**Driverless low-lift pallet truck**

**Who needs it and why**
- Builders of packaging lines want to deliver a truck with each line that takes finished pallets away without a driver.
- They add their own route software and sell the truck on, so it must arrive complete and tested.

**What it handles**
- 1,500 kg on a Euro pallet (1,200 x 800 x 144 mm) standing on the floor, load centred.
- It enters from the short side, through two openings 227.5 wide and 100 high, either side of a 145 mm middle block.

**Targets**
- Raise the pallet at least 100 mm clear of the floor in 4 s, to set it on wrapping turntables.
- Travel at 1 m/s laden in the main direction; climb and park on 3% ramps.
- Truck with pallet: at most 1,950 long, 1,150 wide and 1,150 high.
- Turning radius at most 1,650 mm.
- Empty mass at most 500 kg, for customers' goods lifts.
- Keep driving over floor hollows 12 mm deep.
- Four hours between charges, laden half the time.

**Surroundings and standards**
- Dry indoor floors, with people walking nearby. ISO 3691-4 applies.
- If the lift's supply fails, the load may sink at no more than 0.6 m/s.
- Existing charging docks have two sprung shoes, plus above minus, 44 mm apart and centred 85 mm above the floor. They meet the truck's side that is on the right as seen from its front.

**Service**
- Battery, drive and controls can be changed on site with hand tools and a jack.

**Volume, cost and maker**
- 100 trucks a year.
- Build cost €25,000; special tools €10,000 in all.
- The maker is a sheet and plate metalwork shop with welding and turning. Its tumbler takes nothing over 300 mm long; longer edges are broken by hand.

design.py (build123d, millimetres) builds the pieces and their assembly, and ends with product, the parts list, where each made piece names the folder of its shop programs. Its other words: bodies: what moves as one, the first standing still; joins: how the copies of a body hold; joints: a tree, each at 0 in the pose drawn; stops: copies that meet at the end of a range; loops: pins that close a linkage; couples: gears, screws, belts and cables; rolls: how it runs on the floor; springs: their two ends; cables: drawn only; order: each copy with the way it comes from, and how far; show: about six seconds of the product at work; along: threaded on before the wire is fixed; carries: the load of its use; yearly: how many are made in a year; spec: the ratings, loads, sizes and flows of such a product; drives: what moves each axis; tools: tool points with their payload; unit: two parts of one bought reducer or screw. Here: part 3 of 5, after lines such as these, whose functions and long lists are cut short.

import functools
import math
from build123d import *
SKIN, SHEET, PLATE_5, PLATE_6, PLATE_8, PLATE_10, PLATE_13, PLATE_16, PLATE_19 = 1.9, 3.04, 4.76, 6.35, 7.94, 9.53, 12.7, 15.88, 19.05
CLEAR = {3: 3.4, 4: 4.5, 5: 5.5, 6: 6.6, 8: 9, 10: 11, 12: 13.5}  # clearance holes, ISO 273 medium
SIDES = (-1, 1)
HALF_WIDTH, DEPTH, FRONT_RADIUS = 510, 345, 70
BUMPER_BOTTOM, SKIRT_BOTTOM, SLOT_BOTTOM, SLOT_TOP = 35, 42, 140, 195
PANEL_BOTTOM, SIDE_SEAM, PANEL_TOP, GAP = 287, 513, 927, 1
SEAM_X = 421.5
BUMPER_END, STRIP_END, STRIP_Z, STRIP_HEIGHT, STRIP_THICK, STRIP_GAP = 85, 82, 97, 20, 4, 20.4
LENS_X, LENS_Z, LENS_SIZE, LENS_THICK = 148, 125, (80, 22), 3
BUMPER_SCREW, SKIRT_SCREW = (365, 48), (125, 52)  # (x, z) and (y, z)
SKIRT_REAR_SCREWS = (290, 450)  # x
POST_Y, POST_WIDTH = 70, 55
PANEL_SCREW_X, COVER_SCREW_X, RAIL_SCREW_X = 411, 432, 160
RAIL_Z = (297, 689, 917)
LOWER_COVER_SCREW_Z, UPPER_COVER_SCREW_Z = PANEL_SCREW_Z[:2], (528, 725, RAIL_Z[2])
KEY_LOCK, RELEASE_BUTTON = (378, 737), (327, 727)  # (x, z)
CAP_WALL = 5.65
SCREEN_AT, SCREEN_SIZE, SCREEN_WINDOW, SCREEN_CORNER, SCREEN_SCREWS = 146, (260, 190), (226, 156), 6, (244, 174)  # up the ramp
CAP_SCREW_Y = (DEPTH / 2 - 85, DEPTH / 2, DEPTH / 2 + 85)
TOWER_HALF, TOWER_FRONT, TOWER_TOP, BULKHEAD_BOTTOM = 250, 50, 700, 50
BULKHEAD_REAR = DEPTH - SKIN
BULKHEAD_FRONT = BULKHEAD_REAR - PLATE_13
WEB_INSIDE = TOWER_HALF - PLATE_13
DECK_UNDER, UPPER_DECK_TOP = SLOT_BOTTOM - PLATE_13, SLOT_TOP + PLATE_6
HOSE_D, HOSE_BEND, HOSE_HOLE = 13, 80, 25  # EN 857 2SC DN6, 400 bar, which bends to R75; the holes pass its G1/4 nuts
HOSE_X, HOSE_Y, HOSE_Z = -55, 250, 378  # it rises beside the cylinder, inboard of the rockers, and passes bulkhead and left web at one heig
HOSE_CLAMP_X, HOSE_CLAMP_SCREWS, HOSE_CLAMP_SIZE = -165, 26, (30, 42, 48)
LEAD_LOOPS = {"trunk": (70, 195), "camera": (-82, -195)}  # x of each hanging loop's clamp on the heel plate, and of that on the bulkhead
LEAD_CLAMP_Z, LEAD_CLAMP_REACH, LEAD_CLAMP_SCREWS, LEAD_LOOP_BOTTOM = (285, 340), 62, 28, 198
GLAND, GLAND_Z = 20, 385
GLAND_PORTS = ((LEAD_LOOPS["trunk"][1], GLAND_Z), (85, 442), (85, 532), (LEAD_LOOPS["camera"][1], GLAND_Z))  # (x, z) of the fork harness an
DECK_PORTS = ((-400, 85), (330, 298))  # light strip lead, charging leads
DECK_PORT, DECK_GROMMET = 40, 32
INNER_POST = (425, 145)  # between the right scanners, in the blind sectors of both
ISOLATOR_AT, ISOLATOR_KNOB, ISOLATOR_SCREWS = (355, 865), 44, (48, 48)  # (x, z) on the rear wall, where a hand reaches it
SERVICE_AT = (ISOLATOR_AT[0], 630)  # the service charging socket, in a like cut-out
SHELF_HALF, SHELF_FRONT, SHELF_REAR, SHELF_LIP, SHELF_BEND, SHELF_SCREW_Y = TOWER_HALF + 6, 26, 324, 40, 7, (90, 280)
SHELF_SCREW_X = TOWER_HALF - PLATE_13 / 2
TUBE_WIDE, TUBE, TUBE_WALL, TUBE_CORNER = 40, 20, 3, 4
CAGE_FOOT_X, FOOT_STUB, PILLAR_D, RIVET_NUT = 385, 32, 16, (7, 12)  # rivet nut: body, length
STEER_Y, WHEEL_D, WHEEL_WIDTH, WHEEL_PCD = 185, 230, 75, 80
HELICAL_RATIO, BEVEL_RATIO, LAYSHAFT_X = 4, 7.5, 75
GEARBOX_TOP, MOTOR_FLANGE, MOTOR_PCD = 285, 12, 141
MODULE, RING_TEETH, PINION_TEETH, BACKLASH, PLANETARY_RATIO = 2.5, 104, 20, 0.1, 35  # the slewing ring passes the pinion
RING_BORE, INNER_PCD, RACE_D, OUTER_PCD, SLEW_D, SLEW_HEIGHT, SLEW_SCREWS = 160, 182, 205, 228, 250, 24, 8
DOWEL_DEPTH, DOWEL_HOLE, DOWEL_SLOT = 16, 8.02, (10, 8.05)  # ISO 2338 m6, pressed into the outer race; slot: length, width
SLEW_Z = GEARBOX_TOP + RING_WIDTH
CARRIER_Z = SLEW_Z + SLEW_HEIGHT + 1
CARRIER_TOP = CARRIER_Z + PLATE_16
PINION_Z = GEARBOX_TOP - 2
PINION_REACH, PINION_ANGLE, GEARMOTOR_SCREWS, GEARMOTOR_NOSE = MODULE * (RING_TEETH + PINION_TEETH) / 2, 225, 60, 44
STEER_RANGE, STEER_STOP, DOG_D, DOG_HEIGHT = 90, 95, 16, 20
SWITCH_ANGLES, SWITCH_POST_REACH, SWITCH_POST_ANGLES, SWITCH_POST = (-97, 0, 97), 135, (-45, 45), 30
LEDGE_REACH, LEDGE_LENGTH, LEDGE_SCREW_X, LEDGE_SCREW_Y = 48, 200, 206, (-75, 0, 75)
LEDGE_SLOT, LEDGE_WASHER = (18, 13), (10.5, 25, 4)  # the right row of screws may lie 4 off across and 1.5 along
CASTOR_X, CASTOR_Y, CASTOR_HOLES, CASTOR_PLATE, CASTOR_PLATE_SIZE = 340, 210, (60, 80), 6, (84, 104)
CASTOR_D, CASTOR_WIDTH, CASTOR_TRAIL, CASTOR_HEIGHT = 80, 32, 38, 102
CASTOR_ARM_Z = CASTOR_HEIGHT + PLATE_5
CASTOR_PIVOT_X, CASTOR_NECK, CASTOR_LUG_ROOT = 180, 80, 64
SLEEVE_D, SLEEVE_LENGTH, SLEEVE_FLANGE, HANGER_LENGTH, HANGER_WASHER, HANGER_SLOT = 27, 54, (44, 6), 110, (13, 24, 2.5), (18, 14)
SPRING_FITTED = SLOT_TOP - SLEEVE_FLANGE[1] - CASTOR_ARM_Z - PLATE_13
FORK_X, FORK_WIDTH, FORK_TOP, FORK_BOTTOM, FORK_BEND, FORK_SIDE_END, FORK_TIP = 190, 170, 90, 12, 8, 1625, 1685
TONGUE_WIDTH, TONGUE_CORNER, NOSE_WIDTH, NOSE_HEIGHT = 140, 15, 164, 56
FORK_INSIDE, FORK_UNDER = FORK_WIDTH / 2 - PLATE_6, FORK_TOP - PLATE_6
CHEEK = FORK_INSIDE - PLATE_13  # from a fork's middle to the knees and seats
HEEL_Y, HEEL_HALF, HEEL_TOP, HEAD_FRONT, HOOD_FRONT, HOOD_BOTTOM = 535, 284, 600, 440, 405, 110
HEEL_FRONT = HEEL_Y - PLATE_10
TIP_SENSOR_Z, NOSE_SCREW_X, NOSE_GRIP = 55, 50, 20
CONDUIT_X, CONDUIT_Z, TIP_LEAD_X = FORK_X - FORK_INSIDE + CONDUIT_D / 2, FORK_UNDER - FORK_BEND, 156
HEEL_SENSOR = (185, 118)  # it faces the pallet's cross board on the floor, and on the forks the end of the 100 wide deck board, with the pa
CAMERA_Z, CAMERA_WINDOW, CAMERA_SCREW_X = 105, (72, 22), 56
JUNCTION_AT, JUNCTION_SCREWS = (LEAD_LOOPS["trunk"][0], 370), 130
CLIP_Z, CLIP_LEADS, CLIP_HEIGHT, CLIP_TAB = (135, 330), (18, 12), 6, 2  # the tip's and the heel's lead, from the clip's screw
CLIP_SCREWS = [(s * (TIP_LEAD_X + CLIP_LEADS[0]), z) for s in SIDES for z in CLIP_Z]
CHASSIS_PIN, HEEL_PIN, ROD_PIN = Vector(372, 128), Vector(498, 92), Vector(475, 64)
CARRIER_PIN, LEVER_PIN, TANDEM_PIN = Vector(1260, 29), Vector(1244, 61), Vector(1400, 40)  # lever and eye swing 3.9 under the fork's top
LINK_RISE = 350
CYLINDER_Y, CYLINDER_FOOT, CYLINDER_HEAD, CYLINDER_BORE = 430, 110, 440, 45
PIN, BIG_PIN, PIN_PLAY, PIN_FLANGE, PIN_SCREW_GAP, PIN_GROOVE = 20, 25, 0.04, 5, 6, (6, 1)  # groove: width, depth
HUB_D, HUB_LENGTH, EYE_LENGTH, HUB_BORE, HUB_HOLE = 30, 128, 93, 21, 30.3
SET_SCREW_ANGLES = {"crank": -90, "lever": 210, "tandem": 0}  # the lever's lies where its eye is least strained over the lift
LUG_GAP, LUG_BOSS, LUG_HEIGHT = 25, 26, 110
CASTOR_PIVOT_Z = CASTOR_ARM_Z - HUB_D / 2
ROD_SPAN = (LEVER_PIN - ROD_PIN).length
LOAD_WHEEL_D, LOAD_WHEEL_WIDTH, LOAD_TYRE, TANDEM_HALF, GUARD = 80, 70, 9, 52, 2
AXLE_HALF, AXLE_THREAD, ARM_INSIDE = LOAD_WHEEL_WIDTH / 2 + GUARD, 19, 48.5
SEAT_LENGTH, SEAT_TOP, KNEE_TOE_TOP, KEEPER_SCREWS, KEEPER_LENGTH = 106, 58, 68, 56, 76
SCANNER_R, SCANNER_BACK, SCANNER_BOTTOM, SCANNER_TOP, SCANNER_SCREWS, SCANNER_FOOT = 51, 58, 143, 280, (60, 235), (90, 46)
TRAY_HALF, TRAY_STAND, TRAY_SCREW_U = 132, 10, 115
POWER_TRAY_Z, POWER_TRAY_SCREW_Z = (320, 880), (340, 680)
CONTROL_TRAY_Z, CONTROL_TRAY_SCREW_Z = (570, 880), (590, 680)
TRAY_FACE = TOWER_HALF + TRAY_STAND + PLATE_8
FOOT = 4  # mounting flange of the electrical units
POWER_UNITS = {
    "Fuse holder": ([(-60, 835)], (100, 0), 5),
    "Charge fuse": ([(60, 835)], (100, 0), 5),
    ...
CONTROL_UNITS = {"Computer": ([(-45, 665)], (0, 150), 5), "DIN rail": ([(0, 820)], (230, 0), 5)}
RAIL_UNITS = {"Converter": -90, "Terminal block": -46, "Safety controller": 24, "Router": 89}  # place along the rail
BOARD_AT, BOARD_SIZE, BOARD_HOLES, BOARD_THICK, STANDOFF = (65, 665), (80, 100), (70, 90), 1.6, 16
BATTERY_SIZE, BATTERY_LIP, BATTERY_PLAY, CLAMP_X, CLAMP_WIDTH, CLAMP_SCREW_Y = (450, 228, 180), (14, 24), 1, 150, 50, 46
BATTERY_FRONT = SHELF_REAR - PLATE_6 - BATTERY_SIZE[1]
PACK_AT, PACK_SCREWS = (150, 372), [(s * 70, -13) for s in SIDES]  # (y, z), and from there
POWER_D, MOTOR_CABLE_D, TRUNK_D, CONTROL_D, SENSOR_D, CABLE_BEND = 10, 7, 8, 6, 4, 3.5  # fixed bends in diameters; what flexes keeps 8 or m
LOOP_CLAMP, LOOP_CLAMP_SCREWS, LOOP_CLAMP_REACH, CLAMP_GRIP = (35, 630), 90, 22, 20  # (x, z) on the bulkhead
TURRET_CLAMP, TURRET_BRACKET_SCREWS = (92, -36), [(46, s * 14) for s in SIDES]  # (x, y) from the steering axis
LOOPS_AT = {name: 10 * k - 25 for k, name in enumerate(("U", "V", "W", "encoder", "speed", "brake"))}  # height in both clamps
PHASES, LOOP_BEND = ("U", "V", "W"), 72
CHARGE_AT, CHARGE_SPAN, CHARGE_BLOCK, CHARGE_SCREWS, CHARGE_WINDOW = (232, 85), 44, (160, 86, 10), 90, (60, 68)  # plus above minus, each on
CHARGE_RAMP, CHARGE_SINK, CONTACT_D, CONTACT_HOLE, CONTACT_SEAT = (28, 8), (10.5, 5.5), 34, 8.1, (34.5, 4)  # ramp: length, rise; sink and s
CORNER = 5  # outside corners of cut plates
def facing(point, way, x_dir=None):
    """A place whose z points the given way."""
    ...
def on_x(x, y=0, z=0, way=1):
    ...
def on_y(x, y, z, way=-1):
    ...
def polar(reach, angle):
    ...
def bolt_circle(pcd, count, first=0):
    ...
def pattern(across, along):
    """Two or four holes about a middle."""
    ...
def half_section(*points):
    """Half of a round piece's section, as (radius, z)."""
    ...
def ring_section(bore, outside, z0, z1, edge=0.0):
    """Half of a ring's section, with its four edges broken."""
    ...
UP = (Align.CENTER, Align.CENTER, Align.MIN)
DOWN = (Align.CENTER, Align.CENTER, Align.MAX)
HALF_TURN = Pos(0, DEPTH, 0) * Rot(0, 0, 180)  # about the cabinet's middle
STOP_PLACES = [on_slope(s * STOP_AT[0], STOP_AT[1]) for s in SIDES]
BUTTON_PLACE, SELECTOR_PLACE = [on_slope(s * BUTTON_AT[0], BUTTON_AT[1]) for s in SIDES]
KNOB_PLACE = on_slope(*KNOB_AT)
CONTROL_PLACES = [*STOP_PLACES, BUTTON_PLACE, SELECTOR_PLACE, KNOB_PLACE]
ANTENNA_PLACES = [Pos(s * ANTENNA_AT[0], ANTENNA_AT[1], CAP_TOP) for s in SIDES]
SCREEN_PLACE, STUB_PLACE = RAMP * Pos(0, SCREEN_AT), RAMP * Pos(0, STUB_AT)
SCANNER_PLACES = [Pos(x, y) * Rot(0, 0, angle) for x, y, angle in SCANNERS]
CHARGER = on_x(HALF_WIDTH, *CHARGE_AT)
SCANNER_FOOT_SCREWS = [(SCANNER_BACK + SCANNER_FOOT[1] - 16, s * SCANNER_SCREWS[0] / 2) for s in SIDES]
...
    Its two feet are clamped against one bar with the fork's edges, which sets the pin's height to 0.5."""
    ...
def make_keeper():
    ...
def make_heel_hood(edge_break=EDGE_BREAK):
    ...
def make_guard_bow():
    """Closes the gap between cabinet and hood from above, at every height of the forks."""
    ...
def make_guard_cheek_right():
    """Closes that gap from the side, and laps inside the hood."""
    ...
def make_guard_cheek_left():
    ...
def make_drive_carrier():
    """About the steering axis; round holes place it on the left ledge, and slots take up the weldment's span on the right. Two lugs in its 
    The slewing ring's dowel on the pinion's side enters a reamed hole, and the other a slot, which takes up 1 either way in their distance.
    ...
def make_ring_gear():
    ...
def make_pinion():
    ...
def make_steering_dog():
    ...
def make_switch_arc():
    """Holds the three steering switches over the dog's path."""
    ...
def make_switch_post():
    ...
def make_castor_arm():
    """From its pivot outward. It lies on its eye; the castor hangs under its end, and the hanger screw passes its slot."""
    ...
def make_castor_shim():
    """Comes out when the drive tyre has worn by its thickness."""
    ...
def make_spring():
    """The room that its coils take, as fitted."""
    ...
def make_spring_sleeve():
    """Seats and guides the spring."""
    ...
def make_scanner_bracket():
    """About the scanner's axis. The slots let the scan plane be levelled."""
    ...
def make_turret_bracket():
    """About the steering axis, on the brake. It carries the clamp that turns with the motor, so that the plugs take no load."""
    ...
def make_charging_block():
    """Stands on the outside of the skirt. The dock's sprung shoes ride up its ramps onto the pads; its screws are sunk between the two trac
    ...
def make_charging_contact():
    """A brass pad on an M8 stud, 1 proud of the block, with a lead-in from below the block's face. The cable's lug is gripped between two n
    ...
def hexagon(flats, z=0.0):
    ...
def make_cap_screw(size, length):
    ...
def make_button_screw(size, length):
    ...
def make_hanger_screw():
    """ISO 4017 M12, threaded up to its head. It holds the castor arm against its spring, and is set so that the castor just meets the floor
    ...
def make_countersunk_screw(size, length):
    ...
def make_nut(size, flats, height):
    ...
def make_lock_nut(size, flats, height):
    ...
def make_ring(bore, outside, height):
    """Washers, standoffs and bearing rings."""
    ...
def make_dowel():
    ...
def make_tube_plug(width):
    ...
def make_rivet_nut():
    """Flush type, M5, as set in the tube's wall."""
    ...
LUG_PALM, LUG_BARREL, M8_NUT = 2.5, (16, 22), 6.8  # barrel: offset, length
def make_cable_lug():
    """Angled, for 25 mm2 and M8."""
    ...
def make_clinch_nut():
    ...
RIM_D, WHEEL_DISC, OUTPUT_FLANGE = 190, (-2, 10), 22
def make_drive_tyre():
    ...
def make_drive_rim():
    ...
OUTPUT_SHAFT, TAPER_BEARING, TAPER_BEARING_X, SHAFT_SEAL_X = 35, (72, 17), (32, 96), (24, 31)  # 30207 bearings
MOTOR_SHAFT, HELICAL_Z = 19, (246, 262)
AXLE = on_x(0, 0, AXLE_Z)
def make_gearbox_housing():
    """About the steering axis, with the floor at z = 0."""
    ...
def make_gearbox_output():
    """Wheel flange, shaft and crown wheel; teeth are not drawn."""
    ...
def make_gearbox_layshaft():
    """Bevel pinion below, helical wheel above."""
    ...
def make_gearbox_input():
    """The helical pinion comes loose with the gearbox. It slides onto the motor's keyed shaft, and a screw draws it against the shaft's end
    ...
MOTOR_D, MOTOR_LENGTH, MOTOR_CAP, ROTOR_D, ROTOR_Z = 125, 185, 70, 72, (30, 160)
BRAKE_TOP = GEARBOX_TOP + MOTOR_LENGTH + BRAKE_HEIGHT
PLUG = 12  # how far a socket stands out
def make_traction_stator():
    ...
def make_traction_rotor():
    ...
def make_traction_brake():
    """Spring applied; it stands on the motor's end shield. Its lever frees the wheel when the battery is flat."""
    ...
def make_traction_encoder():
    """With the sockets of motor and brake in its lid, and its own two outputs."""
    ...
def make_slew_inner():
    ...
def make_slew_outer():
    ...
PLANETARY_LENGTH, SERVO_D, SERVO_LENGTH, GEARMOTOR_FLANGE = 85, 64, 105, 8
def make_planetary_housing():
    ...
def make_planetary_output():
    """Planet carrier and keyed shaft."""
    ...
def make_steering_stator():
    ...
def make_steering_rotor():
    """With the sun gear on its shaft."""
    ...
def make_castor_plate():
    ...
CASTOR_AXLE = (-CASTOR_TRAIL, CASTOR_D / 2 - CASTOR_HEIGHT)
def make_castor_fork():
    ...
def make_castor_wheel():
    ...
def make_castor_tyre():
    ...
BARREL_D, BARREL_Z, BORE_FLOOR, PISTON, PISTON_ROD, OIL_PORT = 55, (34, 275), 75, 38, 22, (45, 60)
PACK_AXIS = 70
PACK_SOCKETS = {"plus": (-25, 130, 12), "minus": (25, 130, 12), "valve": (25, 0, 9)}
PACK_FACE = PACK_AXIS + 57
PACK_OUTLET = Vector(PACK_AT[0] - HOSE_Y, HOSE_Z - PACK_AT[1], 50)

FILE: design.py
def make_power_pack():
    """Its foot lies on z = 0; motor toward +y, tank toward -y."""
    with BuildPart() as pack:
        with BuildSketch():
            RectangleRounded(2 * PACK_SCREWS[1][0] + 24, 50, CORNER)
            with Locations(*PACK_SCREWS):
                Circle(CLEAR[8] / 2, mode=Mode.SUBTRACT)
        extrude(amount=10)
        Box(114, 50, PACK_FACE - 4, align=UP)  # manifold with its valves
        with Locations(on_y(0, 0, PACK_AXIS, 1)):
            Cylinder(55, 180, align=UP)
            Cylinder(56, 150, align=DOWN)
        with Locations(on_y(0, -42, PACK_AXIS) * Pos(0, 56)):
            Cylinder(14, 24, rotation=(90, 0, 0))  # filler and breather, at the top of the hanging tank
        for u, v, d in PACK_SOCKETS.values():
            with Locations((u, v, PACK_AXIS)):
                Cylinder(d / 2, PACK_FACE + PLUG - PACK_AXIS, align=UP)
        with Locations(on_x(0, PACK_OUTLET.Y, PACK_AXIS, -1)):
            Cylinder(7, -PACK_OUTLET.X, align=UP)
        with Locations(PACK_OUTLET):
            Cylinder(9, PACK_AXIS + 10 - PACK_OUTLET.Z, align=UP)  # G1/4 elbow, facing the web
    return pack.part


# ---------------------------------------------------------------- bought electrics

# unit: body (across, along, high), and its keyed sockets or studs as name: (across, along, diameter)
UNITS = {
    "Fuse holder": ((84, 32, 30), {"in": (-25, 0, 12), "out": (25, 0, 12)}),
    "Charge fuse": ((84, 32, 30), {"in": (-25, 0, 12), "service out": (10, 0, 12), "out": (30, 0, 12)}),
    "Service socket": ((64, 64, 30), {"plus": (14, 14, 12), "minus": (-14, -14, 12), "pilot": (-14, 14, 8)}),
    "Isolator": ((64, 64, 45), {"in": (18, 18, 12), "out": (18, -18, 12), "charge": (-14, 18, 12), "branch": (-14, -18, 9)}),
    "Branch fuses": ((84, 32, 24), {name: (33 - 22 * (k % 4), 8 - 16 * (k // 4), 9) for k, name in enumerate(
        ("control in", "control out", "steering out", "steering in", "key", "remote", "traction key", "steering key"))}),
    "Contactor": ((50, 64, 62), {"in": (0, 20, 12), "out": (0, -20, 12), "coil": (15, 0, 8), "branch": (-15, 0, 12)}),
    "Minus bar": ((174, 20, 22), {"battery": (-75, 0, 12), "traction": (-45, 0, 12), "pump": (-15, 0, 12), "converter": (10, 0, 9), "steering": (30, 0, 9), "service": (52, 0, 12), "charge": (75, 0, 12)}),
    "Traction controller": ((154, 122, 45), {"plus": (20, 40, 12), "minus": (-35, 40, 12), "branch": (-60, 0, 10), "torque off": (0, -10, 9),
                                             "U": (-60, -45, 10), "V": (-42, -32, 10), "W": (-24, -19, 10),
                                             "encoder": (25, -10, 9), "bus in": (60, 10, 9), "bus out": (30, -45, 9), "key": (60, -25, 9)}),
    "Steering controller": ((108, 86, 36), {"plus": (-35, 25, 9), "minus": (0, 25, 9), "bus": (35, 25, 9), "motor": (-35, -5, 10), "encoder": (0, -5, 9),
                                            "key": (35, -5, 9), "torque off": (-15, -30, 9)}),
    "Sounder": ((56, 56, 35), {"in": (15, 15, 8)}),
    "Computer": ((112, 134, 50), {"supply": (-40, 50, 9), "network": (-10, 50, 9), "bus": (20, 50, 9), "screen": (40, 25, 9), "board": (40, -10, 9), "battery": (40, -45, 9),
                                  "front scanner": (42, 50, 9), "rear scanner": (40, 8, 9), "camera": (40, -28, 9), "right scanner": (24, -58, 9)}),
    "Converter": ((38, 90, 95), {"plus": (0, 35, 9), "minus": (0, 12, 9), "remote": (0, -10, 8), "out": (0, -33, 9)}),
    "Terminal block": ((48, 90, 50), {"in": (-10, -35, 9), "computer": (-10, -10, 9), "safety": (10, 35, 9), "router": (-10, 35, 9), "board": (10, -35, 9)}),
    "Safety controller": ((88, 110, 95), {name: (17 * (k % 5) - 34, 45 - 18 * (k // 5), 8) for k, name in enumerate(
        ("supply", "network", "left stop", "right stop", "knob", "button", "selector", "first coil", "second coil", "release", "charge coil", "traction torque off", "steering torque off",
         "brake", "front scanner", "rear scanner", "speed", "angle", "valve in", "valve out", "lowered", "raised", "left", "ahead", "right", "forks", "pilot", "spare", "right scanner"))}),
    "Router": ((38, 90, 85), {"supply": (-10, 35, 9), "left antenna": (10, 35, 7), "right antenna": (10, 15, 7), "stub": (10, -5, 7), "safety": (-10, 10, 9), "computer": (-10, -30, 9)}),
    "Junction box": ((44, 112, 22), {"trunk": (0, -40, 11), "right heel": (10, -12, 8), "right tip": (10, 10, 8), "left tip": (-10, 26, 8), "left heel": (10, 32, 8)}),
}


def unit_body(name, base=0.0):
    (across, along, high), sockets = UNITS[name]
    with BuildPart() as unit:
        with BuildSketch(Plane.XY.offset(base)):
            RectangleRounded(across, along, 3)
        extrude(amount=high - base)
        for u, v, d in sockets.values():
            with Locations((u, v, high)):
                Cylinder(d / 2, PLUG, align=UP)
    return unit.part


def make_flanged_unit(name, screws):
    across, along, _ = UNITS[name][0]
    with BuildPart() as unit:
        with BuildSketch():
            RectangleRounded(max(across, screws[0] + 14), max(along, screws[1] + 14), 3)
            with Locations(*pattern(*screws)):
                Circle(CLEAR[5] / 2, mode=Mode.SUBTRACT)
        extrude(amount=FOOT)
        add(unit_body(name, FOOT))
    return unit.part


ISOLATOR_THREAD = 10


def make_isolator():
    """Its body lies behind the panel, on z = 0; its knob stands out through it."""
    with BuildPart() as isolator:
        add(unit_body("Isolator"))
        Cylinder(ISOLATOR_KNOB / 2, 10, align=DOWN)
        with BuildSketch():
            SlotOverall(ISOLATOR_KNOB - 2, 10, rotation=90)
        extrude(amount=-28)
        with Locations(*pattern(*ISOLATOR_SCREWS)):
            Hole(5 / 2, ISOLATOR_THREAD)
    return isolator.part


def make_service_socket():
    """Takes a portable charger's plug. Its body lies behind the panel, on z = 0; its capped mouth stands out through it."""
    with BuildPart() as inlet:
        add(unit_body("Service socket"))
        Cylinder(ISOLATOR_KNOB / 2, 14, align=DOWN)
        fillet(inlet.edges().sort_by(Axis.Z)[0], 3)
        revolve(ring_section(ISOLATOR_KNOB - 3, ISOLATOR_KNOB, -7, -6), Axis.Z, mode=Mode.SUBTRACT)
        with Locations(*pattern(*ISOLATOR_SCREWS)):
            Hole(5 / 2, ISOLATOR_THREAD)
    return inlet.part


def make_computer():
    high = UNITS["Computer"][0][2]
    with BuildPart() as computer:
        add(make_flanged_unit("Computer", CONTROL_UNITS["Computer"][1]))
        with Locations((-14, -16, high)):
            with GridLocations(8, 0, 10, 1):
                Box(4, 96, 20, mode=Mode.SUBTRACT)  # cooling fins
    return computer.part


RAIL_HEIGHT, RAIL_WIDTH = 7.5, 35  # top-hat rail, EN 60715


def make_din_rail():
    length = CONTROL_UNITS["DIN rail"][1][0]
    half = [(12.5, 1), (12.5, RAIL_HEIGHT), (RAIL_WIDTH / 2, RAIL_HEIGHT), (RAIL_WIDTH / 2, RAIL_HEIGHT - 1), (13.5, RAIL_HEIGHT - 1), (13.5, 0)]
    with BuildPart() as rail:
        with BuildSketch(Plane.YZ):
            Polygon(*[(-u, v) for u, v in half], *half[::-1], align=None)
        extrude(amount=length / 2 + 8, both=True)
        with Locations(*pattern(length, 0)):
            Hole(CLEAR[5] / 2)
    return rail.part


def make_rail_unit(name):
    """Its foot clips round the rail's rims."""
    with BuildPart() as unit:
        add(unit_body(name, 3))
        with Locations((0, 0, RAIL_HEIGHT)):
            Box(100, RAIL_WIDTH, 1, align=DOWN, mode=Mode.SUBTRACT)
            Box(100, RAIL_WIDTH - 1.2, RAIL_HEIGHT, align=DOWN, mode=Mode.SUBTRACT)
    return unit.part


BATTERY_SOCKETS = {"plus": (190, 45, 14), "minus": (190, 85, 14), "data": (-190, 45, 9)}


def make_battery():
    (width, depth, height), (lip, ledge) = BATTERY_SIZE, BATTERY_LIP
    with BuildPart() as battery:
        with BuildSketch(Plane.YZ) as side:
            Polygon((-lip, 0), (depth, 0), (depth, height), (0, height), (0, ledge), (-lip, ledge), align=None)
            fillet([v for v in side.vertices() if v.X], SHELF_BEND)
        extrude(amount=width / 2, both=True)
        for s in SIDES:  # grips
            with Locations((s * 120, 0, height - 45)):
                Box(100, 30, 28, mode=Mode.SUBTRACT)
        for u, v, d in BATTERY_SOCKETS.values():
            with Locations((u, v, height)):
                Cylinder(d / 2, PLUG, align=UP)
    return battery.part


SCANNER_SOCKETS = {"safety": (0, 265), "data": (-22, 265)}  # across, z


def make_scanner():
    """Hangs upside down, its back toward +x."""
    with BuildPart() as scanner:
        with BuildSketch(Plane.XY.offset(UPPER_DECK_TOP + 3)):
            Circle(SCANNER_R - 1)
            Rectangle(SCANNER_BACK, SCANNER_FOOT[0] - 6, align=(Align.MIN, Align.CENTER))
        extrude(amount=SCANNER_TOP - UPPER_DECK_TOP - 3)
        revolve(ring_section(0, 80, SLOT_TOP, UPPER_DECK_TOP + 3), Axis.Z)
        with Locations(*[on_x(SCANNER_BACK, s * SCANNER_SCREWS[0] / 2, SCANNER_SCREWS[1]) for s in SIDES]):
            Hole(5 / 2, 12)
        with Locations(*[on_x(SCANNER_BACK, *p) for p in SCANNER_SOCKETS.values()]):
            Cylinder(6, PLUG, align=UP)
    return scanner.part


def make_scanner_hood():
    """The cone that shows in the slot."""
    with BuildPart() as hood:
        revolve(half_section((0, SCANNER_BOTTOM), (SCANNER_R - 2, SCANNER_BOTTOM), (SCANNER_R, SCANNER_BOTTOM + 2), (SCANNER_R, SCANNER_BOTTOM + 7), (36, SLOT_TOP), (0, SLOT_TOP)), Axis.Z)
    return hood.part


SENSOR_LENGTH, TIP_SENSOR_LENGTH = 45, 80


@functools.cache
def make_sensor(length):
    """M12 x 1 barrel with a plug; its face is at z = 0."""
    with BuildPart() as sensor:
        revolve(half_section((0, 0), (0, -length - PLUG), (4.5, -length - PLUG), (4.5, -length), (6, -length), (6, -0.5), (5.5, 0)), Axis.Z)
    return sensor.part


CAMERA_DEPTH, CAMERA_SOCKET = 26, (-40, 15, 18)


def make_camera():
    with BuildPart() as camera:
        with BuildSketch():
            RectangleRounded(2 * CAMERA_SCREW_X + 14, 30, 4)
            with Locations(*pattern(2 * CAMERA_SCREW_X, 0)):
                Circle(CLEAR[5] / 2, mode=Mode.SUBTRACT)
        extrude(amount=FOOT)
        Box(2 * CAMERA_SCREW_X - 18, 30, CAMERA_DEPTH, align=UP)
        with Locations(*pattern(50, 0), (0, 0)):
            Cylinder(7, 5, align=DOWN)  # lenses and projector
        with Locations(on_y(*CAMERA_SOCKET, 1)):
            Cylinder(4.5, PLUG, align=UP)
    return camera.part


GLAND_THREAD, GLAND_HEIGHT = 10, 22


def make_gland(cable):
    """M20 x 1.5, closed on its cable. Its seal is split, and its body passes an M12 plug."""
    r = GLAND / 2
    with BuildPart() as gland:
        revolve(half_section((0, -GLAND_THREAD), (r, -GLAND_THREAD), (r, GLAND_HEIGHT - 3), (r - 2.5, GLAND_HEIGHT), (0, GLAND_HEIGHT)), Axis.Z)
        extrude(hexagon(24), 4)
        extrude(hexagon(24, 8), 9)
        Hole(cable / 2)
    return gland.part


def strain_relief(screws, reach, cables):
    """A split block on a foot, with its screws along y. cables: (y, diameter) of each that it grips along x, at that reach from the foot."""
    with BuildPart() as clamp:
        with BuildSketch():
            RectangleRounded(CLAMP_GRIP, screws + 12, 3)
            with Locations(*pattern(0, screws)):
                Circle(CLEAR[5] / 2, mode=Mode.SUBTRACT)
        extrude(amount=FOOT)
        Box(CLAMP_GRIP, screws - 12, reach + 8, align=UP)
        for y, d in cables:
            with Locations(on_x(0, y, reach)):
                Hole(d / 2)
    return clamp.part


def make_loop_clamp():
    """Grips the traction motor's six leads at each end of their loop."""
    return strain_relief(LOOP_CLAMP_SCREWS, LOOP_CLAMP_REACH, [(y, MOTOR_CABLE_D if name in PHASES else CONTROL_D) for name, y in LOOPS_AT.items()])


def make_lead_clamp(cable):
    """Grips a lead at each end of its hanging loop, between bulkhead and heel plate."""
    return strain_relief(LEAD_CLAMP_SCREWS, LEAD_CLAMP_REACH, [(0, cable)])


def make_lead_clip():
    """About its screw. It holds a fork's two sensor leads to the heel plate, between the rockers."""
    with BuildPart() as clip:
        with BuildSketch():
            SlotCenterPoint((CLIP_LEADS[1] / 2, 0), (0, 0), 12)
        extrude(amount=CLIP_TAB)
        Hole(CLEAR[5] / 2)
        with Locations((sum(CLIP_LEADS) / 2, 0)):
            Box(14, 12, CLIP_HEIGHT + SENSOR_D, align=UP)
        with Locations(*[on_y(x, 0, CLIP_HEIGHT) for x in CLIP_LEADS]):
            Hole(SENSOR_D / 2)
    return clip.part


def make_hose_clamp():
    with BuildPart() as clamp:
        with BuildSketch():
            RectangleRounded(*HOSE_CLAMP_SIZE[:2], 3)
            with Locations(*pattern(0, HOSE_CLAMP_SCREWS)):
                Circle(CLEAR[6] / 2, mode=Mode.SUBTRACT)
        extrude(amount=HOSE_CLAMP_SIZE[2])
        with Locations(on_x(0, 0, HOSE_Z - CARRIER_TOP)):
            Hole(HOSE_D / 2)
    return clamp.part


def make_grommet(bore, hole, wall):
    with BuildPart() as grommet:
        a, b = bore / 2, hole / 2
        revolve(half_section((a, -2), (b + 2, -2), (b + 2, 0), (b, 0), (b, wall), (b + 1.5, wall), (b, wall + 2), (a, wall + 2)), Axis.Z)
    return grommet.part


# ---------------------------------------------------------------- bought controls

CONTROL_THREAD, CONTROL_DEPTH = 22, 30


def panel_control(*head):
    """An M22 barrel with a plug behind the panel, and a head as (radius, z) from its rim to its axis."""
    r = CONTROL_THREAD / 2
    with BuildPart() as control:
        revolve(half_section((0, -CONTROL_DEPTH), (5, -CONTROL_DEPTH), (5, 8 - CONTROL_DEPTH), (r, 8 - CONTROL_DEPTH), (r, 0), *head), Axis.Z)
    return control.part


STOP_COLLAR = 24


def make_stop_collar():
    return panel_control((16, 0), (16, STOP_COLLAR - 2), (14, STOP_COLLAR), (0, STOP_COLLAR))


def make_stop_head():
    with BuildPart() as head:
        with BuildSketch(Plane.XZ):
            with BuildLine():
                Polyline((0, 16), (0, 0), (13, 0), (13, 4), (20, 6), (20, 12))
                RadiusArc((20, 12), (0, 16), -52)
            make_face()
        revolve(axis=Axis.Z)
    return head.part


BEZEL = 11


def make_bezel():
    return panel_control((15, 0), (15, BEZEL - 1), (14, BEZEL), (0, BEZEL))


def make_red_cap():
    with BuildPart() as cap:
        Cylinder(14, 7, align=UP)
        fillet(cap.edges().sort_by(Axis.Z)[-1], 3)
    return cap.part


def make_green_lever():
    with BuildPart() as lever:
        Cylinder(12, 3, align=UP)
        with BuildSketch():
            SlotOverall(24, 8, rotation=90)
        extrude(amount=15, taper=5)
    return lever.part


def make_knob():
    return panel_control((15, 0), (15, 6), (13, 8), (12, 18), (10, 20), (0, 20))


def make_release_button():
    return panel_control((13.5, 0), (13.5, 1), (12.5, 2), (9, 2), (9, 1.5), (0, 1.5))


def make_key_lock():
    with BuildPart() as lock:
        add(panel_control((19, 0), (19, 1.5), (15, 5), (10, 5), (10, 3), (0, 3)))
        with Locations((0, 0, 3)):
            Box(2.5, 12, 12, mode=Mode.SUBTRACT)
    return lock.part


ANTENNA_STUD, STUB_STUD = 18, 14


def make_antenna():
    with BuildPart() as antenna:
        Cylinder(45, 12, align=UP)
        fillet(antenna.edges().sort_by(Axis.Z)[-1], 2)
        Cylinder(16 / 2, ANTENNA_STUD, align=DOWN)
    return antenna.part


def make_stub_antenna():
    with BuildPart() as stub:
        revolve(half_section((0, -STUB_STUD), (3, -STUB_STUD), (3, 0), (5, 0), (5, 2), (2.5, 3), (2, 15), (0, 15)), Axis.Z)
    return stub.part


SCREEN_BEZEL, SCREEN_DEPTH, GLASS_SIZE = 7, 30, (218, 148)
SCREEN_SOCKET = (-90, 55, -SCREEN_DEPTH)


def make_screen():
    with BuildPart() as screen:
        with BuildSketch():
            RectangleRounded(*SCREEN_SIZE, 8)
        extrude(amount=SCREEN_BEZEL)
        chamfer(screen.faces().sort_by(Axis.Z)[-1].edges(), 1.5)
        with Locations((0, 0, SCREEN_BEZEL)):
            Box(GLASS_SIZE[0] + 2, GLASS_SIZE[1] + 2, 2, align=DOWN, mode=Mode.SUBTRACT)
        with BuildSketch():
            RectangleRounded(SCREEN_WINDOW[0] - 2, SCREEN_WINDOW[1] - 2, SCREEN_CORNER)
        extrude(amount=-SCREEN_DEPTH)
        with Locations(*pattern(*SCREEN_SCREWS)):
            Hole(4 / 2, SCREEN_BEZEL - 1)
        with Locations(SCREEN_SOCKET):
            Cylinder(5, PLUG, align=DOWN)
    return screen.part


def make_screen_glass():
    with BuildPart() as glass:
        Box(*GLASS_SIZE, 1.8, align=UP)
    return glass.part


# ---------------------------------------------------------------- where things stand

FORKS = [s * FORK_X for s in SIDES]
STEER = Pos(0, STEER_Y)
GEARMOTOR = STEER * Pos(0, 0, CARRIER_TOP) * GEARMOTOR_PLACE
PINION_TURN = Rot(0, 0, 180 + 180 / PINION_TEETH * (1 - PINION_ANGLE / 180 * RING_TEETH % 2))  # a gap faces a tooth
MOTOR = STEER * Pos(0, 0, GEARBOX_TOP)
POWER_TRAY, CONTROL_TRAY = facing((TRAY_FACE, STEER_Y, 0), (1, 0, 0)), facing((-TRAY_FACE, STEER_Y, 0), (-1, 0, 0), (0, -1, 0))
PACK = facing((-TOWER_HALF, *PACK_AT), (-1, 0, 0), (0, -1, 0))
RESTRICTOR = facing((-OIL_PORT[0], CYLINDER_Y, CYLINDER_FOOT + OIL_PORT[1]), (-1, 0, 0), (0, -1, 0))
HOSE_CLAMP = Pos(HOSE_CLAMP_X, HOSE_Y, CARRIER_TOP)
SHELF_TOP = TOWER_TOP + PLATE_6
BATTERY = Pos(0, BATTERY_FRONT, SHELF_TOP)
BOARD = CONTROL_TRAY * Pos(*BOARD_AT, STANDOFF - PLATE_8)
FLIP = Rot(180, 0, 0)
CABLE_LUGS = [CHARGER * Pos(*p, -M8_NUT) * Rot(0, 0, 90) * FLIP for p in pattern(0, CHARGE_SPAN)[::-1]]
CAMERA, JUNCTION = on_y(0, HEEL_FRONT, CAMERA_Z), on_y(JUNCTION_AT[0], HEEL_FRONT, JUNCTION_AT[1])
LOOP_CLAMPS = [on_y(LOOP_CLAMP[0], BULKHEAD_FRONT, LOOP_CLAMP[1]), STEER * on_x(*TURRET_CLAMP, LOOP_CLAMP[1], -1) * Rot(0, 0, 180)]
TRUNK_CLAMPS, CAMERA_CLAMPS = [[on_y(x, y, z, way) * Rot(0, 0, 90) for x, y, z, way in zip(legs, (HEEL_FRONT, BULKHEAD_REAR), LEAD_CLAMP_Z, SIDES)] for legs in LEAD_LOOPS.values()]
CLIPS = [on_y(x, HEEL_FRONT, z) * Rot(0, 0, 180 * (x > 0)) for x, z in CLIP_SCREWS]
FRONT_CONTROLS = [on_y(x, 0, z) for x, z in (KEY_LOCK, RELEASE_BUTTON)]
CASTORS = [Pos(s * CASTOR_X, CASTOR_Y, CASTOR_HEIGHT) for s in SIDES]
CASTOR_ARMS = [Pos(s * CASTOR_PIVOT_X, CASTOR_Y, CASTOR_ARM_Z) * Rot(0, 0, 90 - 90 * s) for s in SIDES]
UNIT_PLACES = {name: [POWER_TRAY * Pos(*p) for p in places] for name, (places, _, _) in POWER_UNITS.items()}
UNIT_PLACES |= {name: [CONTROL_TRAY * Pos(*p) for p in places] for name, (places, _, _) in CONTROL_UNITS.items()}
UNIT_PLACES |= {name: [UNIT_PLACES["DIN rail"][0] * Pos(u, 0)] for name, u in RAIL_UNITS.items()}
UNIT_PLACES |= {"Junction box": [JUNCTION]} | {name: [on_y(x, DEPTH - SKIN, z)] for name, (x, z) in (("Isolator", ISOLATOR_AT), ("Service socket", SERVICE_AT))}

# Pivots: places in the middle of each, with z along the pin
CHASSIS_PIVOTS = [on_x(x, CHASSIS_PIN.X, CHASSIS_PIN.Y + rise) for rise in (0, LINK_RISE) for x in FORKS]
HEEL_PIVOTS = [on_x(x, HEEL_PIN.X, HEEL_PIN.Y + rise) for rise in (0, LINK_RISE) for x in FORKS]
CARRIER_PIVOTS, TANDEM_PIVOTS = [[on_x(x, p.X, p.Y) for x in FORKS] for p in (CARRIER_PIN, TANDEM_PIN)]
RODS = [facing((x, ROD_PIN.X, ROD_PIN.Y), (1, 0, 0), (0, (LEVER_PIN - ROD_PIN).X, (LEVER_PIN - ROD_PIN).Y)) for x in FORKS]
ROD_ENDS = RODS + [rod * Pos(ROD_SPAN, 0) * Rot(0, 0, 180) for rod in RODS]
CLEVISES = [on_x(x, p.X, p.Y) * Rot(0, 0, SET_SCREW_ANGLES[name]) for name, p in (("crank", ROD_PIN), ("lever", LEVER_PIN), ("tandem", TANDEM_PIN)) for x in FORKS]  # x toward the set screw
CASTOR_PIVOTS = [facing((s * CASTOR_PIVOT_X, CASTOR_Y, CASTOR_PIVOT_Z), (0, -1, 0), (0, 0, -1)) for s in SIDES]
HUBS, EYES = HEEL_PIVOTS + CARRIER_PIVOTS, ROD_ENDS + CASTOR_PIVOTS
CYLINDER_PIVOTS = [on_x(0, CYLINDER_Y, z) for z in (CYLINDER_FOOT, CYLINDER_HEAD)]
WHEELS = [tandem * Pos(s * TANDEM_HALF, 0) for tandem in TANDEM_PIVOTS for s in SIDES]


def pair(places, inside, thickness):
    """Two plates about each place, with their inner faces at that distance."""
    return [place * Pos(0, 0, z) for place in places for z in (-inside - thickness, inside)]


def outward(places, distance):
    """Both ends of each place, with z pointing away from it."""
    return [place * turn * Pos(0, 0, distance) for place in places for turn in (FLIP, Pos())]


def from_outside(places, distance):
    """The end of each pivot that lies toward the truck's side, or toward the front."""
    return [place * (FLIP if place.position.X < 0 and place not in CASTOR_PIVOTS else Pos()) * Pos(0, 0, distance) for place in places]


HUB_PINS, PIVOT_PINS = from_outside(HEEL_PIVOTS, FORK_INSIDE), from_outside(CHASSIS_PIVOTS[:2] + CASTOR_PIVOTS, ARM_INSIDE + PLATE_13)
LUG_PINS, CYLINDER_PINS = [from_outside(places, LUG_GAP / 2 + PLATE_13) for places in (CHASSIS_PIVOTS[2:], CYLINDER_PIVOTS)]
LIFT_SWITCH_PLATE = CHASSIS_PIVOTS[3] * Pos(0, 0, -LUG_GAP / 2 - PLATE_13 - PLATE_5)
KEEPERS = [Pos(x + s * (FORK_INSIDE - PLATE_13 / 2), CARRIER_PIN.X, CARRIER_PIN.Y - PIN / 2) * FLIP for x in FORKS for s in SIDES]
SPRINGS = [Pos(*p, CASTOR_ARM_Z + PLATE_13) for p in HANGERS]
ARC = STEER * Pos(0, 0, CARRIER_TOP + SWITCH_POST)
TIPS = [on_y(x, FORK_SIDE_END, TIP_SENSOR_Z, 1) for x in FORKS]
TRAY_SCREWS = [place * Pos(s * TRAY_SCREW_U, z) for place, heights in ((POWER_TRAY, POWER_TRAY_SCREW_Z), (CONTROL_TRAY, CONTROL_TRAY_SCREW_Z)) for z in heights for s in SIDES]
PANEL_SCREWS = [[on_y(x, 0, z) for x, z in FRONT_SCREWS], [on_y(x, DEPTH, z, 1) for x, z in REAR_SCREWS],
                [on_y(s * COVER_SCREW_X, y, z, way) for s in SIDES for y, way in ((0, -1), (DEPTH, 1)) for z in LOWER_COVER_SCREW_Z + UPPER_COVER_SCREW_Z]]
RIVET_NUTS = [screw * Pos(0, 0, -SKIN) for screws in PANEL_SCREWS for screw in screws]
FOOT_STUBS = [Pos(s * (SEAM_X - TUBE_WIDE / 2), DEPTH - SKIN - TUBE / 2, RAIL_Z[0]) * Rot(0, 0, 90 + 90 * s) for s in SIDES]
CAP_BRACKETS = [turn * Pos(0, DEPTH / 2, PANEL_TOP) for turn in (Pos(), HALF_TURN)]
CAP_NUTS = [bracket * Pos(SEAM_X, y - DEPTH / 2, SKIN) for bracket in CAP_BRACKETS for y in CAP_SCREW_Y]

# Sensors: the place of each one's face, and of its lock nut
STEERING_SENSORS = [STEER * Pos(*polar(INNER_PCD / 2, a), SLEW_Z + SLEW_HEIGHT + DOG_HEIGHT + 10) * FLIP for a in SWITCH_ANGLES]
LIFT_SENSORS = [CHASSIS_PIVOTS[3] * Pos(*p, -PLATE_19 / 2 - 2) for p in LIFT_SWITCHES]
HEEL_SENSORS = [on_y(s * HEEL_SENSOR[0], HEEL_Y - 1, HEEL_SENSOR[1], 1) for s in SIDES]
TIP_SENSORS = [tip * Pos(0, 0, TIP_SENSOR_LENGTH - PLATE_13 - 12) for tip in TIPS]
SENSOR_NUTS = [*[ARC * Pos(*polar(INNER_PCD / 2, a), PLATE_5) for a in SWITCH_ANGLES], *[LIFT_SWITCH_PLATE * Pos(*p) * FLIP for p in LIFT_SWITCHES],
               *[on_y(s * HEEL_SENSOR[0], HEEL_FRONT, HEEL_SENSOR[1]) for s in SIDES], *[tip * Pos(0, 0, -PLATE_13) * FLIP for tip in TIPS]]


def copies(piece, places):
    return [place * piece for place in places]


if __name__ == "__main__":
    assembly = Compound(children=[
        # Chassis
        Pos(0, 0, DECK_UNDER) * make_deck(),  # Deck-1
        Pos(0, 0, SLOT_TOP) * make_upper_deck(),  # Upper deck-1
        on_y(0, BULKHEAD_REAR, 0) * make_bulkhead(),  # Bulkhead-1
        *copies(make_web(), pair([on_x(0)], WEB_INSIDE, PLATE_13)),  # Web
        *copies(make_link_lug(), pair(CHASSIS_PIVOTS[2:], LUG_GAP / 2, PLATE_13)),  # Link lug
        *copies(make_rocker_lug(), pair(CHASSIS_PIVOTS[:2], EYE_LENGTH / 2 - PLATE_13, PLATE_13)),  # Rocker lug
        *copies(make_castor_lug(), pair(CASTOR_PIVOTS, ARM_INSIDE, PLATE_13)),  # Castor lug
        *copies(make_foot_rib(), pair(CYLINDER_PIVOTS[:1], LUG_GAP / 2, PLATE_13)),  # Foot rib
        *copies(make_ledge(), [STEER * Pos(s * LEDGE_SCREW_X, 0, CARRIER_Z - PLATE_13) * Rot(0, 0, 90 - 90 * s) for s in SIDES]),  # Ledge
        Pos() * make_apron(),  # Apron-1
        *copies(make_post(), [on_x(*p, SLOT_BOTTOM) for p in ((-HALF_WIDTH, POST_Y), INNER_POST)]),  # Post
        *copies(make_pillar(), [Pos(*p, PANEL_BOTTOM) for p in CAGE_FEET]),  # Pillar
        Pos(0, 0, SLOT_BOTTOM) * make_front_liner(),  # Front liner-1
        Pos(0, 0, SLOT_BOTTOM) * make_rear_liner(),  # Rear liner-1
        Pos() * make_band(),  # Band-1
        Pos(0, 0, TOWER_TOP) * make_shelf(),  # Shelf-1
        *copies(make_battery_guide(), [Pos(s * SHELF_SCREW_X, sum(SHELF_SCREW_Y) / 2, SHELF_TOP) * Rot(0, 0, 90 - 90 * s) for s in SIDES]),  # Battery guide
        *copies(make_button_screw(6, 25), [Pos(s * SHELF_SCREW_X, y, SHELF_TOP + PLATE_6) for s in SIDES for y in SHELF_SCREW_Y]),  # Shelf screw
        on_y(GLAND_PORTS[0][0], BULKHEAD_REAR, GLAND_PORTS[0][1], 1) * make_gland(TRUNK_D),  # Trunk gland-1
        *copies(make_gland(CONTROL_D), [on_y(x, BULKHEAD_REAR, z, 1) for x, z in GLAND_PORTS[1:]]),  # Switch gland
        *copies(make_grommet(HOSE_D, HOSE_HOLE, PLATE_13), [on_y(HOSE_X, BULKHEAD_REAR, HOSE_Z), on_x(-TOWER_HALF, HOSE_Y, HOSE_Z)]),  # Hose grommet
        *copies(make_grommet(DECK_GROMMET, DECK_PORT, PLATE_13), [Pos(*p, DECK_UNDER) for p in DECK_PORTS]),  # Lower grommet
        *copies(make_grommet(DECK_GROMMET, DECK_PORT, PLATE_6), [Pos(*p, UPPER_DECK_TOP) * FLIP for p in DECK_PORTS]),  # Upper grommet
        *copies(make_loop_clamp(), LOOP_CLAMPS),  # Loop clamp
        *copies(make_cap_screw(5, 12), [clamp * Pos(*p, FOOT) for clamp in LOOP_CLAMPS for p in pattern(0, LOOP_CLAMP_SCREWS)]),  # Loop clamp screw
        *copies(make_lead_clamp(TRUNK_D), TRUNK_CLAMPS),  # Trunk clamp

        *copies(make_lead_clamp(CONTROL_D), CAMERA_CLAMPS),  # Lead clamp
        *copies(make_cap_screw(5, 12), [clamp * Pos(*p, FOOT) for end in zip(TRUNK_CLAMPS, CAMERA_CLAMPS) for clamp in end for p in pattern(0, LEAD_CLAMP_SCREWS)]),  # Lead clamp screw
        *copies(make_lead_clip(), CLIPS),  # Lead clip
        *copies(make_button_screw(5, 10), [clip * Pos(0, 0, CLIP_TAB) for clip in CLIPS]),  # Clip screw
        # Bumper and skirts
        Pos() * make_fascia(),  # Fascia-1
        Pos() * make_bumper(),  # Bumper-1
        *copies(make_button_screw(6, 10), [on_y(s * BUMPER_SCREW[0], 0, BUMPER_SCREW[1]) for s in SIDES]),  # Bumper screw
        Pos(0, 0, STRIP_Z) * make_light_strip(),  # Light strip-1
        *copies(make_amber_lens(), [on_y(s * LENS_X, SHEET, LENS_Z) for s in SIDES]),  # Amber lens
        Pos() * make_skirt_left(),  # Skirt left-1
        Pos() * make_skirt_right(),  # Skirt right-1
        *copies(make_button_screw(5, 10), [on_x(s * HALF_WIDTH, *SKIRT_SCREW, s) for s in SIDES] + [on_y(s * x, DEPTH, DECK_UNDER + PLATE_13 / 2, 1) for s in SIDES for x in SKIRT_REAR_SCREWS]),  # Skirt screw
        CHARGER * make_charging_block(),  # Charging block-1
        *copies(make_button_screw(5, 16), [CHARGER * Pos(*p, CHARGE_BLOCK[2] - CHARGE_SINK[1]) for p in pattern(CHARGE_SCREWS, 0)]),  # Block screw
        *copies(make_lock_nut(5, 8, 4.7), [CHARGER * Pos(*p, -SHEET) * FLIP for p in pattern(CHARGE_SCREWS, 0)]),  # Block nut
        *copies(make_charging_contact(), [CHARGER * Pos(*p, CHARGE_BLOCK[2] - CONTACT_SEAT[1]) for p in pattern(0, CHARGE_SPAN)[::-1]]),  # Charging contact
        *copies(make_cable_lug(), CABLE_LUGS),  # Cable lug
        *copies(make_nut(8, 13, M8_NUT), [lug * Pos(0, 0, z) for z in (-M8_NUT, LUG_PALM) for lug in CABLE_LUGS]),  # Contact nut
        # Cage and covers
        *copies(make_cage_post_right(), [turn * Pos(SEAM_X, SKIN + TUBE / 2, PANEL_BOTTOM) for turn in (Pos(), HALF_TURN)]),  # Cage post right
        *copies(make_cage_post_left(), [turn * Pos(-SEAM_X, SKIN + TUBE / 2, PANEL_BOTTOM) for turn in (Pos(), HALF_TURN)]),  # Cage post left
        *copies(make_tube_plug(TUBE_WIDE), [turn * Pos(s * SEAM_X, SKIN + TUBE / 2, PANEL_TOP) for turn in (Pos(), HALF_TURN) for s in SIDES[::-1]]),  # Tube plug
        *copies(make_cross_rail(), [Pos(0, SKIN + TUBE / 2, z) for z in RAIL_Z[1:]] + [HALF_TURN * Pos(0, SKIN + TUBE / 2, RAIL_Z[2])]),  # Cross rail
        Pos(0, SKIN + TUBE / 2, RAIL_Z[0]) * make_foot_rail(),  # Foot rail-1
        *copies(make_foot_stub(), FOOT_STUBS),  # Foot stub
        *copies(make_tube_plug(TUBE), [stub * on_x(FOOT_STUB) for stub in FOOT_STUBS]),  # Stub plug
        *copies(make_head_rail(), [turn * Pos(SEAM_X, DEPTH / 2, RAIL_Z[2]) for turn in (Pos(), HALF_TURN)]),  # Head rail
        *copies(make_rivet_nut(), RIVET_NUTS),  # Rivet nut
        *copies(make_cap_screw(6, 12), [Pos(*p, PANEL_BOTTOM + TUBE_WALL) for p in CAGE_FEET]),  # Cage screw
        on_y(0, SKIN, 0) * make_front_panel(),  # Front panel-1
        *copies(make_button_screw(5, 16), PANEL_SCREWS[0]),  # Front screw
        on_y(0, DEPTH, 0) * make_rear_wall(),  # Rear wall-1
        *copies(make_button_screw(5, 16), PANEL_SCREWS[1]),  # Rear screw
        *copies(make_button_screw(5, 10), [on_y(x, DEPTH, z, 1) for x, z in WALL_SCREWS]),  # Wall screw
        Pos() * make_guard_cheek_left(),  # Guard cheek left-1
        Pos() * make_guard_cheek_right(),  # Guard cheek right-1
        Pos() * make_guard_bow(),  # Guard bow-1
        *copies(make_button_screw(5, 12), [on_y(x, DEPTH + SKIN, z, 1) for x, z in GUARD_SCREWS]),  # Guard screw
        Pos() * make_lower_cover_left(),  # Lower cover left-1
        Pos() * make_lower_cover_right(),  # Lower cover right-1
        Pos() * make_upper_cover_left(),  # Upper cover left-1
        Pos() * make_upper_cover_right(),  # Upper cover right-1
        *copies(make_button_screw(5, 16), PANEL_SCREWS[2]),  # Cover screw
        FRONT_CONTROLS[0] * make_key_lock(),  # Key lock-1
        FRONT_CONTROLS[1] * make_release_button(),  # Release button-1
        # Top cap
        Pos() * make_top_cap(),  # Top cap-1
        *copies(make_cap_bracket(), CAP_BRACKETS),  # Cap bracket
        *copies(make_clinch_nut(), CAP_NUTS),  # Clinch nut
        *copies(make_cap_screw(6, 12), [nut * Pos(0, 0, -SKIN - TUBE_WALL) * FLIP for nut in CAP_NUTS]),  # Top screw
        *copies(make_stop_collar(), STOP_PLACES),  # Stop collar
        *copies(make_stop_head(), [place * Pos(0, 0, STOP_COLLAR) for place in STOP_PLACES]),  # Stop head
        BUTTON_PLACE * make_bezel(),  # Button bezel-1
        BUTTON_PLACE * Pos(0, 0, BEZEL) * make_red_cap(),  # Button cap-1
        SELECTOR_PLACE * make_bezel(),  # Selector bezel-1
        SELECTOR_PLACE * Pos(0, 0, BEZEL) * make_green_lever(),  # Selector lever-1
        KNOB_PLACE * make_knob(),  # Mode knob-1
        *copies(make_nut(CONTROL_THREAD, 27, 6), [p * Pos(0, 0, -CAP_WALL) * FLIP for p in CONTROL_PLACES] + [p * Pos(0, 0, -SKIN) * FLIP for p in FRONT_CONTROLS]),  # Panel nut
        *copies(make_antenna(), ANTENNA_PLACES),  # Antenna
        *copies(make_nut(16, 24, 8), [place * Pos(0, 0, -CAP_WALL) * FLIP for place in ANTENNA_PLACES]),  # Antenna nut
        STUB_PLACE * make_stub_antenna(),  # Stub antenna-1
        STUB_PLACE * Pos(0, 0, -CAP_WALL) * FLIP * make_nut(6, 10, 3),  # Stub nut-1
        SCREEN_PLACE * make_screen(),  # Screen-1
        SCREEN_PLACE * Pos(0, 0, SCREEN_BEZEL - 2) * make_screen_glass(),  # Screen glass-1
        *copies(make_button_screw(4, 10), [SCREEN_PLACE * Pos(*p, -CAP_WALL) * FLIP for p in pattern(*SCREEN_SCREWS)]),  # Screen screw
        # Scanners
        *copies(make_scanner(), SCANNER_PLACES),  # Scanner
        *copies(make_scanner_hood(), SCANNER_PLACES),  # Scanner hood
        *copies(make_scanner_bracket(), [place * Pos(0, 0, UPPER_DECK_TOP) for place in SCANNER_PLACES]),  # Scanner bracket
        *copies(make_cap_screw(5, 12), [place * on_x(SCANNER_BACK + SHEET, s * SCANNER_SCREWS[0] / 2, SCANNER_SCREWS[1]) for place in SCANNER_PLACES for s in SIDES]),  # Scanner screw
        *copies(make_cap_screw(6, 10), [place * Pos(*p, UPPER_DECK_TOP + SHEET) for place in SCANNER_PLACES for p in SCANNER_FOOT_SCREWS]),  # Bracket screw
        # Castors
        *copies(make_castor_plate(), CASTORS),  # Castor plate
        *copies(make_castor_fork(), CASTORS),  # Castor fork
        *copies(make_castor_wheel(), [castor * on_x(0, *CASTOR_AXLE) for castor in CASTORS]),  # Castor wheel
        *copies(make_castor_tyre(), [castor * on_x(0, *CASTOR_AXLE) for castor in CASTORS]),  # Castor tyre
        *copies(make_castor_shim(), CASTORS),  # Castor shim
        *copies(make_cap_screw(8, 20), [castor * Pos(*p, -CASTOR_PLATE) * FLIP for castor in CASTORS for p in pattern(*CASTOR_HOLES)]),  # Castor screw
        *copies(make_castor_arm(), CASTOR_ARMS),  # Castor arm
        *copies(make_spring(), SPRINGS),  # Spring
        *copies(make_spring_sleeve(), [place * Pos(0, 0, SPRING_FITTED) for place in SPRINGS]),  # Spring sleeve
        *copies(make_hanger_screw(), [Pos(*p, CASTOR_ARM_Z - HANGER_WASHER[2]) * FLIP for p in HANGERS]),  # Hanger screw
        *copies(make_ring(*HANGER_WASHER), [Pos(*p, CASTOR_ARM_Z - HANGER_WASHER[2]) for p in HANGERS]),  # Hanger washer
        *copies(make_nut(12, 18, 10.8), [Pos(*p, UPPER_DECK_TOP) for p in HANGERS]),  # Hanger nut
        # Steering
        STEER * Pos(0, 0, CARRIER_Z) * make_drive_carrier(),  # Drive carrier-1
        *copies(make_cap_screw(10, 30), [STEER * Pos(*p, CARRIER_TOP + washer) for row, washer in ((PLACING_SCREWS, 0), (SLOTTED_SCREWS, LEDGE_WASHER[2])) for p in row]),  # Ledge screw
        *copies(make_ring(*LEDGE_WASHER), [STEER * Pos(*p, CARRIER_TOP) for p in SLOTTED_SCREWS]),  # Ledge washer
        STEER * Pos(0, 0, SLEW_Z) * make_slew_outer(),  # Slewing ring outer-1
        STEER * Pos(0, 0, SLEW_Z) * make_slew_inner(),  # Slewing ring inner-1
        *copies(make_cap_screw(10, 35), [STEER * Pos(*p, CARRIER_TOP) for p in OUTER_SCREWS]),  # Outer ring screw
        *copies(make_dowel(), [STEER * Pos(*p, CARRIER_Z - DOWEL_DEPTH) for p in DOWELS]),  # Dowel
        *copies(make_cap_screw(8, 50), [STEER * Pos(*p, SLEW_Z + SLEW_HEIGHT - 9) for p in INNER_SCREWS]),  # Inner ring screw
        MOTOR * make_ring_gear(),  # Ring gear-1
        STEER * Pos(INNER_PCD / 2, 0, SLEW_Z + SLEW_HEIGHT) * make_steering_dog(),  # Steering dog-1
        STEER * Pos(INNER_PCD / 2, 0, SLEW_Z + SLEW_HEIGHT + DOG_HEIGHT) * make_cap_screw(8, 30),  # Dog screw-1
        GEARMOTOR * make_planetary_housing(),  # Planetary housing-1
        GEARMOTOR * PINION_TURN * make_planetary_output(),  # Planetary output-1
        GEARMOTOR * Pos(0, 0, PLANETARY_LENGTH) * make_steering_stator(),  # Steering stator-1
        GEARMOTOR * Pos(0, 0, PLANETARY_LENGTH) * make_steering_rotor(),  # Steering rotor-1
        *copies(make_cap_screw(6, 20), [GEARMOTOR * Pos(*p, GEARMOTOR_FLANGE) for p in pattern(GEARMOTOR_SCREWS, GEARMOTOR_SCREWS)]),  # Gearmotor screw
        GEARMOTOR * PINION_TURN * Pos(0, 0, PINION_Z - CARRIER_TOP) * make_pinion(),  # Pinion-1
        GEARMOTOR * Pos(0, 0, PINION_Z - CARRIER_TOP) * FLIP * make_ring(CLEAR[6], 22, 2),  # Pinion washer-1
        GEARMOTOR * Pos(0, 0, PINION_Z - CARRIER_TOP - 2) * FLIP * make_cap_screw(6, 16),  # Pinion screw-1
        ARC * make_switch_arc(),  # Switch arc-1
        *copies(make_switch_post(), [ARC * Pos(*polar(SWITCH_POST_REACH, a), -SWITCH_POST) for a in SWITCH_POST_ANGLES]),  # Switch post
        *copies(make_cap_screw(6, 45), [ARC * Pos(*polar(SWITCH_POST_REACH, a), PLATE_5) for a in SWITCH_POST_ANGLES]),  # Arc screw
        # Traction
        STEER * make_gearbox_housing(),  # Gearbox housing-1
        STEER * AXLE * make_gearbox_output(),  # Gearbox output-1
        STEER * Pos(LAYSHAFT_X, 0) * make_gearbox_layshaft(),  # Gearbox layshaft-1
        STEER * Pos(0, 0, HELICAL_Z[0]) * make_gearbox_input(),  # Gearbox input-1
        STEER * Pos(0, 0, HELICAL_Z[0]) * FLIP * make_countersunk_screw(6, 20),  # Input screw-1
        *copies(make_ring(OUTPUT_SHAFT + 0.04, *TAPER_BEARING), [STEER * AXLE * Pos(0, 0, x) for x in TAPER_BEARING_X]),  # Taper bearing
        STEER * AXLE * Pos(0, 0, SHAFT_SEAL_X[0]) * make_ring(OUTPUT_SHAFT, TAPER_BEARING[0], SHAFT_SEAL_X[1] - SHAFT_SEAL_X[0]),  # Shaft seal-1
        MOTOR * make_traction_stator(),  # Traction stator-1
        MOTOR * make_traction_rotor(),  # Traction rotor-1
        MOTOR * Pos(0, 0, MOTOR_LENGTH) * make_traction_brake(),  # Traction brake-1
        STEER * Pos(0, 0, BRAKE_TOP) * make_traction_encoder(),  # Traction encoder-1
        STEER * Pos(0, 0, BRAKE_TOP) * make_turret_bracket(),  # Turret bracket-1
        *copies(make_cap_screw(6, 16), [STEER * Pos(*p, BRAKE_TOP + PLATE_5) for p in TURRET_BRACKET_SCREWS]),  # Turret bracket screw
        *copies(make_cap_screw(6, 25), [MOTOR * Pos(*p, MOTOR_FLANGE) for p in bolt_circle(MOTOR_PCD, 4, 45)]),  # Motor screw
        STEER * AXLE * make_drive_rim(),  # Drive rim-1
        STEER * AXLE * make_drive_tyre(),  # Drive tyre-1
        *copies(make_cap_screw(10, 25), [STEER * AXLE * Pos(*p, WHEEL_DISC[0]) * FLIP for p in bolt_circle(WHEEL_PCD, 5)]),  # Wheel screw
        # Fork frame
        *copies(make_fork(), [Pos(x, HEEL_FRONT) for x in FORKS]),  # Fork
        on_y(0, HEEL_Y, 0) * make_heel_plate(),  # Heel plate-1
        Pos(0, (HEEL_Y + HEAD_FRONT) / 2, HEEL_TOP) * make_head_plate(),  # Head plate-1
        *copies(make_knee(), pair([on_x(x) for x in FORKS], CHEEK, PLATE_13)),  # Knee
        *copies(make_head_rib(), pair(CYLINDER_PIVOTS[1:], LUG_GAP / 2, PLATE_13)),  # Head rib
        *copies(make_pivot_seat(), pair(CARRIER_PIVOTS, CHEEK, PLATE_13)),  # Pivot seat
        *copies(make_keeper(), KEEPERS),  # Keeper
        *copies(make_button_screw(5, 12), [keeper * Pos(*p, SHEET) for keeper in KEEPERS for p in pattern(0, KEEPER_SCREWS)]),  # Keeper screw
        *copies(make_tip_plate(), [on_y(x, FORK_SIDE_END, TIP_SENSOR_Z) for x in FORKS]),  # Tip plate
        *copies(make_conduit(), [Pos(0, 0, CONDUIT_Z) * Rot(0, 90 - 90 * s, 0) for s in SIDES]),  # Conduit
        *copies(make_nose(), [Pos(x, FORK_SIDE_END, FORK_UNDER - NOSE_HEIGHT) for x in FORKS]),  # Nose
        *copies(make_cap_screw(6, 30), [tip * Pos(*p, NOSE_GRIP) for tip in TIPS for p in pattern(2 * NOSE_SCREW_X, 0)]),  # Nose screw
        Pos(0, HOOD_FRONT) * make_heel_hood(),  # Heel hood-1
